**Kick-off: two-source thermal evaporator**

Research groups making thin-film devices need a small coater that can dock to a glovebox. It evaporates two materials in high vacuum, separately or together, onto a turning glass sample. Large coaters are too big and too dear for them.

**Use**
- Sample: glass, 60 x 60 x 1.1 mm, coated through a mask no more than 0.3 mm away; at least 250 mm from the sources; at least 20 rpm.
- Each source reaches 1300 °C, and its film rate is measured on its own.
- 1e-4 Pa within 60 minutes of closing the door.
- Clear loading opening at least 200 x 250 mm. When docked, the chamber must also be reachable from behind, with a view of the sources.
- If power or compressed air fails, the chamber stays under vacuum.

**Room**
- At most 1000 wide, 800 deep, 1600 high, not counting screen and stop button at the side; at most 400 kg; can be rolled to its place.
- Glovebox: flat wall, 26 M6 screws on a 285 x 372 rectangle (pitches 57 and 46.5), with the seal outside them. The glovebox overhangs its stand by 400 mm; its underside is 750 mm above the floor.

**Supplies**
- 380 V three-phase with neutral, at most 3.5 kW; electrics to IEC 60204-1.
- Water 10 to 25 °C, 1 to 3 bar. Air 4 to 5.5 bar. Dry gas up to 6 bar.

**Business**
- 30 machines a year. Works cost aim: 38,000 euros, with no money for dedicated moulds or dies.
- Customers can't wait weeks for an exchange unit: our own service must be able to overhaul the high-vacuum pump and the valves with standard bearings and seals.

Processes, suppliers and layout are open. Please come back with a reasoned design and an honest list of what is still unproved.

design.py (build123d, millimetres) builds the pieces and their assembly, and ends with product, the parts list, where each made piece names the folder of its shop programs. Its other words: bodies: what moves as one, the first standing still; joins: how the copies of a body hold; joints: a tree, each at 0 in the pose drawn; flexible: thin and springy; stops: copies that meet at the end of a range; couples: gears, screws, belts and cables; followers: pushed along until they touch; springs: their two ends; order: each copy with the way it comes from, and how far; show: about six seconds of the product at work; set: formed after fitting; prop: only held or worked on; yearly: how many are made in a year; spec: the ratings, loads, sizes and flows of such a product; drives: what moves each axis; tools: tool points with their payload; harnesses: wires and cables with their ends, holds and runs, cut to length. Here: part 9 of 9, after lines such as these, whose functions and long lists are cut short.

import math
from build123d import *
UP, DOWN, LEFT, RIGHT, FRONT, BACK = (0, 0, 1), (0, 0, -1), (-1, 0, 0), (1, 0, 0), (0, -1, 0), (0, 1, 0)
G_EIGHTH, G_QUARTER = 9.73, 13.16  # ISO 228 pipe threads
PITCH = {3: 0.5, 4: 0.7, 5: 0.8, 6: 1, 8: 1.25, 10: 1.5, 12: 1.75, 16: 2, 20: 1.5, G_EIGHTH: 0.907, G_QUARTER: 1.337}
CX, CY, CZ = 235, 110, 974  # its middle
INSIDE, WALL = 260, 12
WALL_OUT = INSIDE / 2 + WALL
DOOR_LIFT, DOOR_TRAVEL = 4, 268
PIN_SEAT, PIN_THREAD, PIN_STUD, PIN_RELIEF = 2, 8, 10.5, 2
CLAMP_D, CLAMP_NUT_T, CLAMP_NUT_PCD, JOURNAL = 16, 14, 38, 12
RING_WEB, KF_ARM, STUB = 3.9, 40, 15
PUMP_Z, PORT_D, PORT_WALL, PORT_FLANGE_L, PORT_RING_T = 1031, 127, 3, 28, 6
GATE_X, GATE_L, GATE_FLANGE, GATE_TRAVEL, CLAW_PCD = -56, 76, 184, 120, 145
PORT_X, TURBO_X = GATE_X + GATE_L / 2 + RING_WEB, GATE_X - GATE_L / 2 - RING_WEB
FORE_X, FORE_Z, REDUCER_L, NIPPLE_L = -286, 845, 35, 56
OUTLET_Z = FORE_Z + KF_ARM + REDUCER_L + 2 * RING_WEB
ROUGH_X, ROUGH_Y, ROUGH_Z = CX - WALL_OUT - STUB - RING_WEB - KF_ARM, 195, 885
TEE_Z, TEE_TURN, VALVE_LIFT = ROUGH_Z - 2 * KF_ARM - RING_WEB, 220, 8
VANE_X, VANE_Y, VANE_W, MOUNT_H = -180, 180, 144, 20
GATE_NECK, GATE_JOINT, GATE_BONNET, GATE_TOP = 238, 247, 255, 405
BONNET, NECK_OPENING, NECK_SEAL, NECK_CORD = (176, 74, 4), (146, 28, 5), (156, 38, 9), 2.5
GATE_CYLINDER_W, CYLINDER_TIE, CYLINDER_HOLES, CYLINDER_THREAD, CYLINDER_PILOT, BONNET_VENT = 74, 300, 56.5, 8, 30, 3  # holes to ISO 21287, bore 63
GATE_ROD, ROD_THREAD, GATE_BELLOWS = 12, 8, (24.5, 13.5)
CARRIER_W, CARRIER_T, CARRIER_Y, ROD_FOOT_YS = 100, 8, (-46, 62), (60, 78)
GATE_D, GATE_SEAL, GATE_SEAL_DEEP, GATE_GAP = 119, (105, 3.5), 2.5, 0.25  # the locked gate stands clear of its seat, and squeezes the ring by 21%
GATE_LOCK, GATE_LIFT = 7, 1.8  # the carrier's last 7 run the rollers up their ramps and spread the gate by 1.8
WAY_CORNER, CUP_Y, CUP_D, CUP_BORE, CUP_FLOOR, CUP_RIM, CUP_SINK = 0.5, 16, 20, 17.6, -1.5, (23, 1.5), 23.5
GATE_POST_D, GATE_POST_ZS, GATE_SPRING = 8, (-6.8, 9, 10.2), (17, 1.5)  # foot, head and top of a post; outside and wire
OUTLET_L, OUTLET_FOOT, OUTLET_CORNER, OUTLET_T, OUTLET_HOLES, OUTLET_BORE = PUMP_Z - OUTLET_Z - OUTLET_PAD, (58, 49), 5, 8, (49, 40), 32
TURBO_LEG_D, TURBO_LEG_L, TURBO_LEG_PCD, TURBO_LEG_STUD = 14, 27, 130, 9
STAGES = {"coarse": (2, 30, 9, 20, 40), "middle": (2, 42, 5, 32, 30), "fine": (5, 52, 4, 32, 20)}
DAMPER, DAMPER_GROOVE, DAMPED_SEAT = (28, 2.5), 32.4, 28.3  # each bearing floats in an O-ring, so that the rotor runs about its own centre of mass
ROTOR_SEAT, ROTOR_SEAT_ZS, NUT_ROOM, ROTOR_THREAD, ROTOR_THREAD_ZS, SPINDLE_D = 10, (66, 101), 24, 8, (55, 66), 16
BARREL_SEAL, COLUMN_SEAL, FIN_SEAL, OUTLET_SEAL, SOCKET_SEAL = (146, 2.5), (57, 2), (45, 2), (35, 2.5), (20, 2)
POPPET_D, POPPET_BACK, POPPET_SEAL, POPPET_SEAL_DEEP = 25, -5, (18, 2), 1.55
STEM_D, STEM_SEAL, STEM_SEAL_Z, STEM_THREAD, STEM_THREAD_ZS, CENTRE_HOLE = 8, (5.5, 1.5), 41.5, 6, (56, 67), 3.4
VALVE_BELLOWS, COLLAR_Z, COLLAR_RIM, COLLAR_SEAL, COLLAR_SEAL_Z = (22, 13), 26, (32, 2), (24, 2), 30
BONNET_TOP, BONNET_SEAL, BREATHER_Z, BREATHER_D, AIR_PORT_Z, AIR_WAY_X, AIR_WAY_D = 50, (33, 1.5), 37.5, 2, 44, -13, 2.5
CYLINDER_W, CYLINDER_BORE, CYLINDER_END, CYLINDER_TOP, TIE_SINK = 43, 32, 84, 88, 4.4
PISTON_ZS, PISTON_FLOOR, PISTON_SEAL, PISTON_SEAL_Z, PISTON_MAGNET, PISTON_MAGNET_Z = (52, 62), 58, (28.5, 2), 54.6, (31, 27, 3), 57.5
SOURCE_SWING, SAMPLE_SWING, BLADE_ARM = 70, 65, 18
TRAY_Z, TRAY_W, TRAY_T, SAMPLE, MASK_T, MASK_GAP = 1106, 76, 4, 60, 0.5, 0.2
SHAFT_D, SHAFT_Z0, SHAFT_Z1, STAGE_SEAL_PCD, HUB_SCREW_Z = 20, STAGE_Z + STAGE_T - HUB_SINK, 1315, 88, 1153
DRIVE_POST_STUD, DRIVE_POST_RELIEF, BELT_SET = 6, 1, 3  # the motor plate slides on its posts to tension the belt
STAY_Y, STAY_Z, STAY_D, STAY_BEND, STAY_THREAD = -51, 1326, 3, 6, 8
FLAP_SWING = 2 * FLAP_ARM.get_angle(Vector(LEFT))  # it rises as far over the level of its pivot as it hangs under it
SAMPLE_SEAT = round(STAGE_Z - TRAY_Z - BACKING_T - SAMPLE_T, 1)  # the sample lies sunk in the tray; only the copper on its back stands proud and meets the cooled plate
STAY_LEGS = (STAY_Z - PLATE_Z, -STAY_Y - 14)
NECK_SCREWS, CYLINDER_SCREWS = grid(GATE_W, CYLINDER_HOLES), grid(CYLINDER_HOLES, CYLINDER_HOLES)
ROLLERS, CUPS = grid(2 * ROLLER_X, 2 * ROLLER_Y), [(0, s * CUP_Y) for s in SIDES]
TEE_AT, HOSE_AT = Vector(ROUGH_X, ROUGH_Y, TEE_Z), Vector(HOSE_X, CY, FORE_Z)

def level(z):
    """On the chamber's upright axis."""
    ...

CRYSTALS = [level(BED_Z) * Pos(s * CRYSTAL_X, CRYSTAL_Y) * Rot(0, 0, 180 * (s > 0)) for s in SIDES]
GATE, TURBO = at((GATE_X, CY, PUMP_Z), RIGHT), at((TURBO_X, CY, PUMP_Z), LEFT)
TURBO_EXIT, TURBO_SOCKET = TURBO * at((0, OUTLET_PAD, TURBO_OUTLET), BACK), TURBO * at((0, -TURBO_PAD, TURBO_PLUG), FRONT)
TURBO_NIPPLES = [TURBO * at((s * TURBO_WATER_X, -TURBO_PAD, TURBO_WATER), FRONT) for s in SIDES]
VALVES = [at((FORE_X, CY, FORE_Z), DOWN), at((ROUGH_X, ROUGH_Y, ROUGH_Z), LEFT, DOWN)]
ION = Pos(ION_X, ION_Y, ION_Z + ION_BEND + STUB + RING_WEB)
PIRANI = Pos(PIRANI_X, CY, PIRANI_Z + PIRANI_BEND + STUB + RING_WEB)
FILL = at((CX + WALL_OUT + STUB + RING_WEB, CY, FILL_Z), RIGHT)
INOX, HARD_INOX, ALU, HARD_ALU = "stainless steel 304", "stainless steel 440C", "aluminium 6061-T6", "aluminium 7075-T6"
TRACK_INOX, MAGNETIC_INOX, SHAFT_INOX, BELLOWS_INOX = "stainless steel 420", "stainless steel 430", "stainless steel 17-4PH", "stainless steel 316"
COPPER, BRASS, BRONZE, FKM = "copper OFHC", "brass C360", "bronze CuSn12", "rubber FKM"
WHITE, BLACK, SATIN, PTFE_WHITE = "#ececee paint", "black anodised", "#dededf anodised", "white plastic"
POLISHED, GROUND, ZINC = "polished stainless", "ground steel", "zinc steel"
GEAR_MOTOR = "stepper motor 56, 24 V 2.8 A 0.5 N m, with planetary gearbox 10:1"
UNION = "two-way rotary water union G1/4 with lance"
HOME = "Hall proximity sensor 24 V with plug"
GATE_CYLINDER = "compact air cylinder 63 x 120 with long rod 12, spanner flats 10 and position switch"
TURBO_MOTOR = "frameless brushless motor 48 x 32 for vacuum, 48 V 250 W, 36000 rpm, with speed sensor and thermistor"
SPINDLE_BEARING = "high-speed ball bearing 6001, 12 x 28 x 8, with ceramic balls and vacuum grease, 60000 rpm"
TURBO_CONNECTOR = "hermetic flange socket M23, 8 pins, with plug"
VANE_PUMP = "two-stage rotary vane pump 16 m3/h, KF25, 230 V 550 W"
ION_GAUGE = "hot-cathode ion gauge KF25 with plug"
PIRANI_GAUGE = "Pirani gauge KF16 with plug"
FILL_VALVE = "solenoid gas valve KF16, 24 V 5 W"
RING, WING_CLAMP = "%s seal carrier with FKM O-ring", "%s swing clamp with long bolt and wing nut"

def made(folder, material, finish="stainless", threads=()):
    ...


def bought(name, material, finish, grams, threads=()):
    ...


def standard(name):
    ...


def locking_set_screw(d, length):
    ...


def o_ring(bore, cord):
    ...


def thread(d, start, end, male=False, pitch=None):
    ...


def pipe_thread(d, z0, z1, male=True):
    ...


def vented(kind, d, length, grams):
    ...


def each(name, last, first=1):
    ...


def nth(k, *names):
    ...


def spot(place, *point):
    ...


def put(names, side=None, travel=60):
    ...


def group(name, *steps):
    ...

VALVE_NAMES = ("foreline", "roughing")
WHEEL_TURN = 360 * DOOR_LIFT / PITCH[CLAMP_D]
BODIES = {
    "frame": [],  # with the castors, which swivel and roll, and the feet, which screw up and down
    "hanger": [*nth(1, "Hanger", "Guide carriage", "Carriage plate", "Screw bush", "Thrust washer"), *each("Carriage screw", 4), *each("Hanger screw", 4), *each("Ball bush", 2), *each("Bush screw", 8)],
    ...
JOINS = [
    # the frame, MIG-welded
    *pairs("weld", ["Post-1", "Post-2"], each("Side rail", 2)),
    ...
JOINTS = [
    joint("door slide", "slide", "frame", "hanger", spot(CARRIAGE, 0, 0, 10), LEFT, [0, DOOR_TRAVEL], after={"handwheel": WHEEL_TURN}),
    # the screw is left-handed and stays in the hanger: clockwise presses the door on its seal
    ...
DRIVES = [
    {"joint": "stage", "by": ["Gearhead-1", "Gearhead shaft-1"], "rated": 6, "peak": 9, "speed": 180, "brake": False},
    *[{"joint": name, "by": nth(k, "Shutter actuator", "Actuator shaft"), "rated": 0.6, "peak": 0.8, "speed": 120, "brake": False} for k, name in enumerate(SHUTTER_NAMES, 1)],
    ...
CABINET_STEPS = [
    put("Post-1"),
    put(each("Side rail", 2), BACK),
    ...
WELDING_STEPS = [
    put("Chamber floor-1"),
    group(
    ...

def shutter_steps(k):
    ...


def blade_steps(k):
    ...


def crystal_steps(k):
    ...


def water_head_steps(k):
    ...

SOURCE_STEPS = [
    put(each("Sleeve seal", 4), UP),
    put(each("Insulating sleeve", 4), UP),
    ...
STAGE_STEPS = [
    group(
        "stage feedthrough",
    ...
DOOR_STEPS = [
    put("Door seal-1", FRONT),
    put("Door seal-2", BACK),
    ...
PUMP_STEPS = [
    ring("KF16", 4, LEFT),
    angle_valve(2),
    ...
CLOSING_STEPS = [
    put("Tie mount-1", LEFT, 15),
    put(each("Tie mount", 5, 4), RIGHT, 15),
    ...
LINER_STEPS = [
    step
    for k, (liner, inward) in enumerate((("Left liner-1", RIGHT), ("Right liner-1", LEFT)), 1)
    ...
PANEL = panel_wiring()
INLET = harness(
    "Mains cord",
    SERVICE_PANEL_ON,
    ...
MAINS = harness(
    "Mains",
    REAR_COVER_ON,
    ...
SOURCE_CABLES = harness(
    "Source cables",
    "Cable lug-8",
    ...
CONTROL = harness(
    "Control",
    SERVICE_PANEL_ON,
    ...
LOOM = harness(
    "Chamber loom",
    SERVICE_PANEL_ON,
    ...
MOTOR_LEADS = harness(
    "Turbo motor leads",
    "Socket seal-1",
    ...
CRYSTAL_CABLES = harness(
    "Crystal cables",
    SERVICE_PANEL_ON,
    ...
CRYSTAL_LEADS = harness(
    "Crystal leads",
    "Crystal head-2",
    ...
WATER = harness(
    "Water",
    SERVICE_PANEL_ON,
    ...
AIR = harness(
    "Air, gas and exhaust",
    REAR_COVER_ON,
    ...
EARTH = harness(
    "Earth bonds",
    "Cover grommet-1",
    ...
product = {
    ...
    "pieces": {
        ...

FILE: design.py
        "Ball plunger": bought("stainless press-in spring ball plunger 4 x 5, travel 1, 3 to 7 N", INOX, "stainless", 0.4),
        "Tray": made("tray", INOX),
        "Mask": made("mask", INOX),
        "Sample": {**bought("glass substrate 60 x 60 x 1.1", "glass", "clear", 10), "prop": True},
        "Backing plate": made("backing_plate", COPPER, "copper"),
        "Stage set screw": locking_set_screw(5, 8),
        "Drive post": made("drive_post", INOX, "stainless", pipe_thread(6, -DRIVE_POST_RELIEF, -DRIVE_POST_STUD)),
        "Motor plate": made("motor_plate", ALU, BLACK),
        "Motor plate screw": standard("ISO7380 M6x20"),
        "Stage pulley": bought("toothed pulley HTD 5M, 40 teeth, no hub, bore 20", "aluminium", "aluminium", 140, thread(5, (30, 0, 0), (10, 0, 0))),
        "Motor pulley": bought("toothed pulley HTD 5M, 20 teeth, no hub, bore 12", "aluminium", "aluminium", 32, thread(5, (15, 0, 0), (6, 0, 0))),
        "Belt": bought("toothed belt HTD 375-5M-15", "rubber CR", "black rubber", 22),
        "Gearhead": bought(GEAR_MOTOR, "aluminium", "aluminium", 520),
        "Gearhead shaft": bought(GEAR_MOTOR, "steel", "ground steel", 160),
        "Stage motor": bought(GEAR_MOTOR, "steel", "black paint", 520),
        "Gearhead screw": standard("ISO7380 M4x12"),
        "Index disc": made("index_disc", ALU, SATIN),
        "Index magnet": {"bought": "MAGNET 12x3", "finish": "black paint"},
        "Union rotor": bought(UNION, "brass", "brass", 70, pipe_thread(G_QUARTER, 0, -10)),
        "Union body": bought(UNION, "brass", "brass", 240, thread(STAY_D, (0, -20, STAY_Z - SHAFT_Z1), (0, STAY_THREAD - 20, STAY_Z - SHAFT_Z1))),
        "Union cap": bought(UNION, INOX, "stainless", 100),
        "Union stay": made("union_stay", INOX, "stainless", thread(STAY_D, (0, STAY_LEGS[1] - STAY_THREAD, STAY_LEGS[0]), (0, STAY_LEGS[1], STAY_LEGS[0]), male=True)),
        "Home sensor": bought(HOME, "PBT-GF30", "#c9bfb6 plastic", 10),
        "Sensor plug": bought(HOME, "PVC", "#e6cf3c plastic", 3),
        "Sensor screw": standard("ISO4762 M3x16"),
        "Gate body": made("gate_body", INOX),
        "Gate flange": made("gate_flange", INOX),
        "Gate rib": made("gate_rib", INOX),
        "Gate neck": made("gate_neck", INOX),
        "Neck seal": o_ring(116, NECK_CORD),
        "Gate bonnet": made("gate_bonnet", INOX),
        "Neck screw": standard("ISO4762 M6x16"),
        "Gate cylinder": bought(GATE_CYLINDER, "aluminium", SATIN, 1100, [t for x, z in CYLINDER_SCREWS for t in thread(CYLINDER_THREAD, (x, GATE_BONNET, z), (x, GATE_BONNET + 16, z))]),
        "Gate piston": bought(GATE_CYLINDER, INOX, GROUND, 290, thread(ROD_THREAD, (0, ROD_FOOT_YS[1], 0), (0, ROD_FOOT_YS[1] - 8, 0), male=True)),
        "Cylinder screw": standard("ISO4762 M8x30"),
        "Gate bellows": made("gate_bellows", BELLOWS_INOX),
        "Rod foot": made("rod_foot", INOX),
        "Roller carrier": made("roller_carrier", INOX),
        "Lock roller": bought("cylindrical roller DIN 5402, 6 x 12, hardened 58 HRC and ground", HARD_INOX, GROUND, 2.6),
        "Gate trolley": made("gate_trolley", TRACK_INOX),
        "Wheel axle": made("wheel_axle", INOX),
        "Wheel shim": bought("shim ring DIN 988 10 x 14 x 0.5", INOX, "stainless", 0.3),
        "Gate wheel": standard("BEARING 6000"),  # stainless, washed and given vacuum grease
        "Wheel race": standard("BEARING 6000"),
        "Spring cup": made("spring_cup", INOX),
        "Gate spring": made("gate_spring", INOX),
        "Gate post": made("gate_post", INOX),
        "Gate post screw": vented("countersunk", 3, 20, 1.1),
        "Gate": made("gate", TRACK_INOX),
        "Gate seal": o_ring(*GATE_SEAL),
        "ISO ring": bought(RING % "ISO100", INOX, "stainless", 56),
        "ISO seal": bought(RING % "ISO100", FKM, "black rubber", 14),
        "Claw": bought("single wall claw ISO-K 63 to 100, for M8", "aluminium", "aluminium", 17),
        "Claw bolt": standard("ISO4017 M8x35"),
        "Turbo inlet": made("turbo_inlet", INOX, POLISHED),
        "Inlet screen": made("inlet_screen", INOX),
        "Screen clip": {**bought("stainless bore snap ring 102 x 1.5, groove 104 x 1.6", "stainless spring steel 301", "stainless", 11), "flexible": True},
        "Turbo shoulder": made("turbo_shoulder", INOX, POLISHED),
        "Turbo barrel": made("turbo_barrel", INOX, POLISHED),
        "Turbo base": made("turbo_base", ALU, "aluminium"),
        "Channel lid": made("channel_lid", ALU, "aluminium"),
        "Barrel seal": o_ring(*BARREL_SEAL),
        "Barrel screw": standard("ISO4762 M6x70"),
        **{f"{stage.title()} {piece}": made(f"{stage}_{piece}", ALU, "aluminium") for piece in ("stator", "spacer") for stage in STAGES},
        "Turbo rotor": made("turbo_rotor", HARD_ALU, "aluminium"),
        "Damper ring": o_ring(*DAMPER),
        "Turbo shaft": made("turbo_shaft", SHAFT_INOX, GROUND),
        "Rotor nut": bought("all-metal flange lock nut DIN 6927 M8", INOX, "stainless", 8, thread(ROTOR_THREAD, (0, 0, 0), (0, 0, 9.4))),
        "Rotor sleeve": made("rotor_sleeve", SHAFT_INOX, GROUND),
        "Turbo bearing": bought(SPINDLE_BEARING, HARD_INOX, GROUND, 12),
        "Turbo race": bought(SPINDLE_BEARING, HARD_INOX, GROUND, 7),
        "Motor housing": made("motor_housing", ALU, "aluminium"),
        "Housing seal": o_ring(*COLUMN_SEAL),
        "Housing screw": standard("ISO4762 M4x20"),
        "Turbo motor": bought(TURBO_MOTOR, "electrical steel M270-35A", "dark grey metal", 280),
        "Motor winding": bought(TURBO_MOTOR, "copper", "copper", 45),
        "Motor magnet": bought(TURBO_MOTOR, "samarium cobalt", "dark grey metal", 85),
        "Bearing retainer": made("bearing_retainer", INOX),
        "Retainer screw": standard("ISO10642 M3x10"),
        "Preload spring": made("preload_spring", INOX),
        "Finned cap": made("finned_cap", ALU, "aluminium"),
        "Finned cap seal": o_ring(*FIN_SEAL),
        "Finned cap screw": standard("ISO7380 M3x35"),
        "Turbo outlet": made("turbo_outlet", INOX),
        "Outlet seal": o_ring(*OUTLET_SEAL),
        "Outlet screw": standard("ISO7380 M4x16"),
        "Turbo leg": made("turbo_leg", ALU, "aluminium", pipe_thread(6, -PIN_RELIEF, -TURBO_LEG_STUD)),
        "Turbo foot": bought("rubber buffer 18 x 24, M6 stud", "steel and rubber", "black rubber", 9, pipe_thread(6, 0, -TURBO_LEG_STUD)),
        "Turbo socket": bought(TURBO_CONNECTOR, INOX, "nickel", 30),
        "Socket seal": o_ring(*SOCKET_SEAL),
        "Socket screw": standard("ISO7380 M3x10"),
        "Turbo plug": bought(TURBO_CONNECTOR, "aluminium", "nickel", 60),
        "Turbo nipple": bought("water hose fitting G1/8 with union nut, 6 mm tube", "brass", "brass", 35, pipe_thread(G_EIGHTH, 0, -6)),
        "Reducer": made("reducer", INOX, POLISHED),
        "Foreline pipe": made("foreline_pipe", INOX, POLISHED),
        "Valve body": made("valve_body", INOX, POLISHED),
        "Valve stub": made("valve_stub", INOX, POLISHED),
        "Valve poppet": made("valve_poppet", INOX),
        "Poppet seal": o_ring(*POPPET_SEAL),
        "Stem seal": o_ring(*STEM_SEAL),
        "Valve bellows": made("valve_bellows", BELLOWS_INOX),
        "Bellows collar": made("bellows_collar", INOX),
        "Collar seal": o_ring(*COLLAR_SEAL),
        "Valve bonnet": made("valve_bonnet", ALU, SATIN),
        "Bonnet seal": o_ring(*BONNET_SEAL),
        "Valve piston": made("valve_piston", ALU, "aluminium"),
        "Piston seal": o_ring(*PISTON_SEAL),
        "Piston magnet": bought("slit rubber-bonded magnet ring 31 x 27 x 3", "rubber NBR", "dark brown rubber", 2),
        "Piston nut": standard("ISO7040 M6"),
        "Valve spring": made("valve_spring", "spring steel", ZINC),
        "Valve cylinder": made("valve_cylinder", ALU, "#b9babc anodised"),
        "Valve screw": standard("ISO4762 M4x55"),
        "Silencer": bought("air silencer M5", "brass", "nickel", 2.5, pipe_thread(5, 0, -4)),
        "Air elbow": bought("push-in elbow M5, 4 mm tube, 10 bar", "brass", "nickel", 6, pipe_thread(5, 0, -4)),
        "Reed switch": bought("reed switch for air cylinders, 24 V, with lead", "PBT-GF30", "grey plastic", 3),
        "Tee": bought("vacuum pipe fitting tee KF16", INOX, "stainless", 130),
        # Both hoses are drawn with fewer folds than they have
        "Foreline hose": {**bought("corrugated stainless vacuum hose KF16, 220 long", INOX, "stainless", 90), "flexible": True},
        "Pump hose": {**bought("corrugated stainless vacuum hose KF25 to KF16, 480 long", INOX, "stainless", 190), "flexible": True},
        "Vane pump": bought(VANE_PUMP, "aluminium and cast iron", "grey paint", 18000),
        "Vane motor": bought(VANE_PUMP, "aluminium and steel", "grey paint", 11700),
        "Pump mount": bought("anti-vibration mount 30 x 20, M8 stud and socket", "steel and rubber", "black rubber", 40, thread(8, (0, 0, 0), (0, 0, -16), male=True) + thread(8, (0, 0, MOUNT_H), (0, 0, MOUNT_H - 10))),
        "Mount nut": standard("ISO7040 M8"),
        "Pump screw": bought("hexagon screw M8 x 16 with locking patch", INOX, "stainless", 11, thread(8, (0, 0, 0), (0, 0, -16), male=True)),
        "Mist filter": bought("oil mist filter KF25", "aluminium", "aluminium", 450),
        "Ion gauge": bought(ION_GAUGE, INOX, POLISHED, 180),
        "Ion plug": bought(ION_GAUGE, "bakelite", "black plastic", 35),
        "Collector boot": bought(ION_GAUGE, "PVC", "#7c1228 plastic", 5),
        "Pirani gauge": bought(PIRANI_GAUGE, INOX, POLISHED, 60),
        "Pirani collar": bought(PIRANI_GAUGE, "PA6", "black plastic", 5),
        "Pirani head": bought(PIRANI_GAUGE, "ABS", "#dcdcde plastic", 35),
        "Fill valve": bought(FILL_VALVE, INOX, "stainless", 210),
        "Fill plunger": bought(FILL_VALVE, INOX, "stainless", 7),
        "KF16 ring": bought(RING % "KF16", INOX, "stainless", 3),
        "KF16 seal": bought(RING % "KF16", FKM, "black rubber", 2.6),
        "KF16 clamp": bought(WING_CLAMP % "KF16", "aluminium", "stainless", 31),
        "KF16 clamp back": bought(WING_CLAMP % "KF16", "aluminium", "stainless", 19),
        "KF25 ring": bought(RING % "KF25", INOX, "stainless", 7.6),
        "KF25 seal": bought(RING % "KF25", FKM, "black rubber", 3.8),
        "KF25 clamp": bought(WING_CLAMP % "KF25", "aluminium", "stainless", 41),
        "KF25 clamp back": bought(WING_CLAMP % "KF25", "aluminium", "stainless", 25),
        "KF40 ring": bought(RING % "KF40", INOX, "stainless", 12),
        "KF40 seal": bought(RING % "KF40", FKM, "black rubber", 5.4),
        "KF40 clamp": bought(WING_CLAMP % "KF40", "aluminium", "stainless", 59),
        "KF40 clamp back": bought(WING_CLAMP % "KF40", "aluminium", "stainless", 36),
    },
    "bodies": BODIES,
    "joins": JOINS,
    "joints": JOINTS,
    "stops": [
        {"joint": "door slide", "at": 0, "between": ["Guide carriage-1", "Right end block-1"]},
        {"joint": "door slide", "at": DOOR_TRAVEL, "between": ["Guide carriage-1", "Left end block-1"]},
        {"joint": "rear door", "at": 100, "between": ["Hinge strap-1", "Hinge block-1"]},
        *[{"joint": "window shutter", "at": turn, "between": ["Window shutter-1", post]} for turn, post in zip((0, FLAP_SWING), each("Liner spacer", 10, 9))],
        {"joint": "tray", "at": 0, "between": ["Tray-1", "Tray stop-1"]},
    ],
    "couples": [
        {"follows": "door lift", "drive": "handwheel", "ratio": PITCH[CLAMP_D] / 360, "between": ["Clamp nut-1", "Clamp screw-1"], "left": True},
        {"follows": "stage motor", "drive": "stage", "between": ["Motor pulley-1", "Stage pulley-1"], "belt": "Belt-1"},
    ],
    "followers": [
        {"joint": "gate lock", "between": ["Gate trolley-1", "Gate body-1"], "toward": 1},
        {"joint": "gate lift", "between": ["Gate-1", *each("Lock roller", len(ROLLERS))], "toward": 1},
    ],
    "springs": [
        {"copy": "Gate bellows-1", "from": ["gate carrier", spot(GATE, 0, ROD_FOOT_YS[1], 0)], "to": ["frame", spot(GATE, 0, GATE_JOINT, 0)]},
        *[{"copy": f"Gate spring-{k}", "from": ["gate trolley", spot(GATE, *cup, CUP_FLOOR)], "to": ["gate", spot(GATE, *cup, GATE_POST_ZS[1])]} for k, cup in enumerate(CUPS, 1)],
        *[
            {"copy": f"{piece}-{k}", "from": [f"{name} poppet", spot(VALVES[k - 1], 0, 0, z0)], "to": ["frame", spot(VALVES[k - 1], 0, 0, z1)]}
            for k, name in enumerate(VALVE_NAMES, 1)
            for piece, z0, z1 in (("Valve bellows", POPPET_BACK, COLLAR_Z), ("Valve spring", PISTON_FLOOR, CYLINDER_END))
        ],
    ],
    "drives": DRIVES,
    "tools": [{"on": "Tray-1", "at": spot(level(TRAY_Z + SAMPLE_SEAT)), "payload_kg": 0.1}],
    "harnesses": [PANEL, INLET, MAINS, SOURCE_CABLES, CONTROL, LOOM, MOTOR_LEADS, CRYSTAL_CABLES, CRYSTAL_LEADS, WATER, AIR, EARTH],

    "order": [
        *CABINET_STEPS,
        group(
            "chamber",
            *WELDING_STEPS,
            *SOURCE_STEPS,
            *[step for k in (1, 2, 3) for step in shutter_steps(k)],
            *STAGE_STEPS,
            *[step for k in (1, 2, 3) for step in blade_steps(k)],
            *[step for k in (1, 2) for step in crystal_steps(k)],
            *[step for k in range(1, 5) for step in water_head_steps(k)],
            *LINER_STEPS,
        ),
        put("@chamber", UP, 160),
        put(each("Leg screw", 4), DOWN, 65),
        *DOOR_STEPS,
        *PUMP_STEPS,
        *CLOSING_STEPS,
    ],
    "show": [
        {"move": {"handwheel": WHEEL_TURN}, "seconds": 0.4},
        {"move": {"door slide": DOOR_TRAVEL}, "seconds": 0.7},
        {"move": {"tray": 60}, "seconds": 0.3},
        {"move": {"tray": 0}, "seconds": 0.3},
        {"move": {"left shutter": SOURCE_SWING, "right shutter": SOURCE_SWING, "sample shutter": SAMPLE_SWING}, "seconds": 0.6},
        {"move": {"stage": 180}, "seconds": 1, "steady": True},
        {"move": {"door slide": 0}, "seconds": 0.7},
        {"move": {"handwheel": 0}, "seconds": 0.4},
        {"move": {"roughing valve": VALVE_LIFT}, "seconds": 0.3},
        {"move": {"roughing valve": 0}, "seconds": 0.3},
        {"move": {"gate": GATE_TRAVEL, "foreline valve": VALVE_LIFT, "stage": 540, "turbo": 3600}, "seconds": 2, "steady": True},
    ],
    "spec": {
        "grams": 335000,
        "volts": 380,
        "watts": 3000,
        "rpm": 30,
        "mbar": 5e-7,
        "vacuum": nth(1, "Front flange", "Rear flange", "Left wall", "Right wall", "Chamber roof", "Chamber floor", "Front door", "Rear door", "Window", "Port tube", "Port flange"),
        "loads": [{"in": "Valve cylinder-1", "bar": 5.5}, {"in": "Water manifold-1", "bar": 3}, {"in": "Stage shaft-1", "bar": 3}],
        "flows": [
            {"of": "air", "bar": 1, "in": (CX - INSIDE / 2 - 3, ROUGH_Y, ROUGH_Z), "out": tuple(TEE_AT), "open": {"roughing valve": VALVE_LIFT}, "shut": {"roughing valve": 0}, "bore": 5},
            {"of": "air", "bar": 1, "in": spot(GATE, 0, 0, 60), "out": spot(TURBO, 0, 0, 15), "open": {"gate": GATE_TRAVEL, "gate lock": GATE_LOCK, "gate lift": GATE_LIFT}, "shut": {"gate": 0}, "bore": 95},
            {"of": "air", "bar": 1, "in": spot(TURBO_EXIT, 0, 0, OUTLET_L), "out": spot(VALVES[0], KF_ARM + 10, 0, 0), "open": {"foreline valve": VALVE_LIFT}, "shut": {"foreline valve": 0}, "bore": 5},
            {"of": "water", "bar": 3, "in": spot(TURBO_NIPPLES[0], 0, 0, 10), "out": spot(TURBO_NIPPLES[1], 0, 0, 10), "bore": 3.5},
        ],
        "mates": [
            ["Port flange-1", "ISO-K100 flange", (PORT_X, CY, PUMP_Z), LEFT],
            ["Wall stub-1", "KF16 flange", (CX - WALL_OUT - STUB, ROUGH_Y, ROUGH_Z), LEFT],
            ["Wall stub-2", "KF16 flange", spot(FILL, 0, 0, -RING_WEB), RIGHT],
            ["Ion stub-1", "KF25 flange", spot(ION, 0, 0, -RING_WEB), UP],
            ["Pirani stub-1", "KF16 flange", spot(PIRANI, 0, 0, -RING_WEB), UP],
            ["Turbo inlet-1", "ISO-K100 flange", spot(TURBO), RIGHT],
            ["Turbo outlet-1", "KF40 flange", spot(TURBO_EXIT, 0, 0, OUTLET_L), DOWN],
            ["Reducer-1", "KF40 flange", (FORE_X, CY, OUTLET_Z - RING_WEB), UP],
            ["Reducer-1", "KF16 flange", spot(VALVES[0], 0, 0, -KF_ARM - RING_WEB), DOWN],
            ["Valve body-1", "KF16 flange", spot(VALVES[0], 0, 0, -KF_ARM), UP],
            ["Valve stub-1", "KF16 flange", spot(VALVES[0], KF_ARM, 0, 0), RIGHT],
            ["Foreline pipe-1", "KF16 flange", spot(VALVES[0], KF_ARM + RING_WEB, 0, 0), LEFT],
            ["Chamber floor-1", "baseplate hole 26", spot(CRYSTALS[0]), UP],
        ],
    },
}
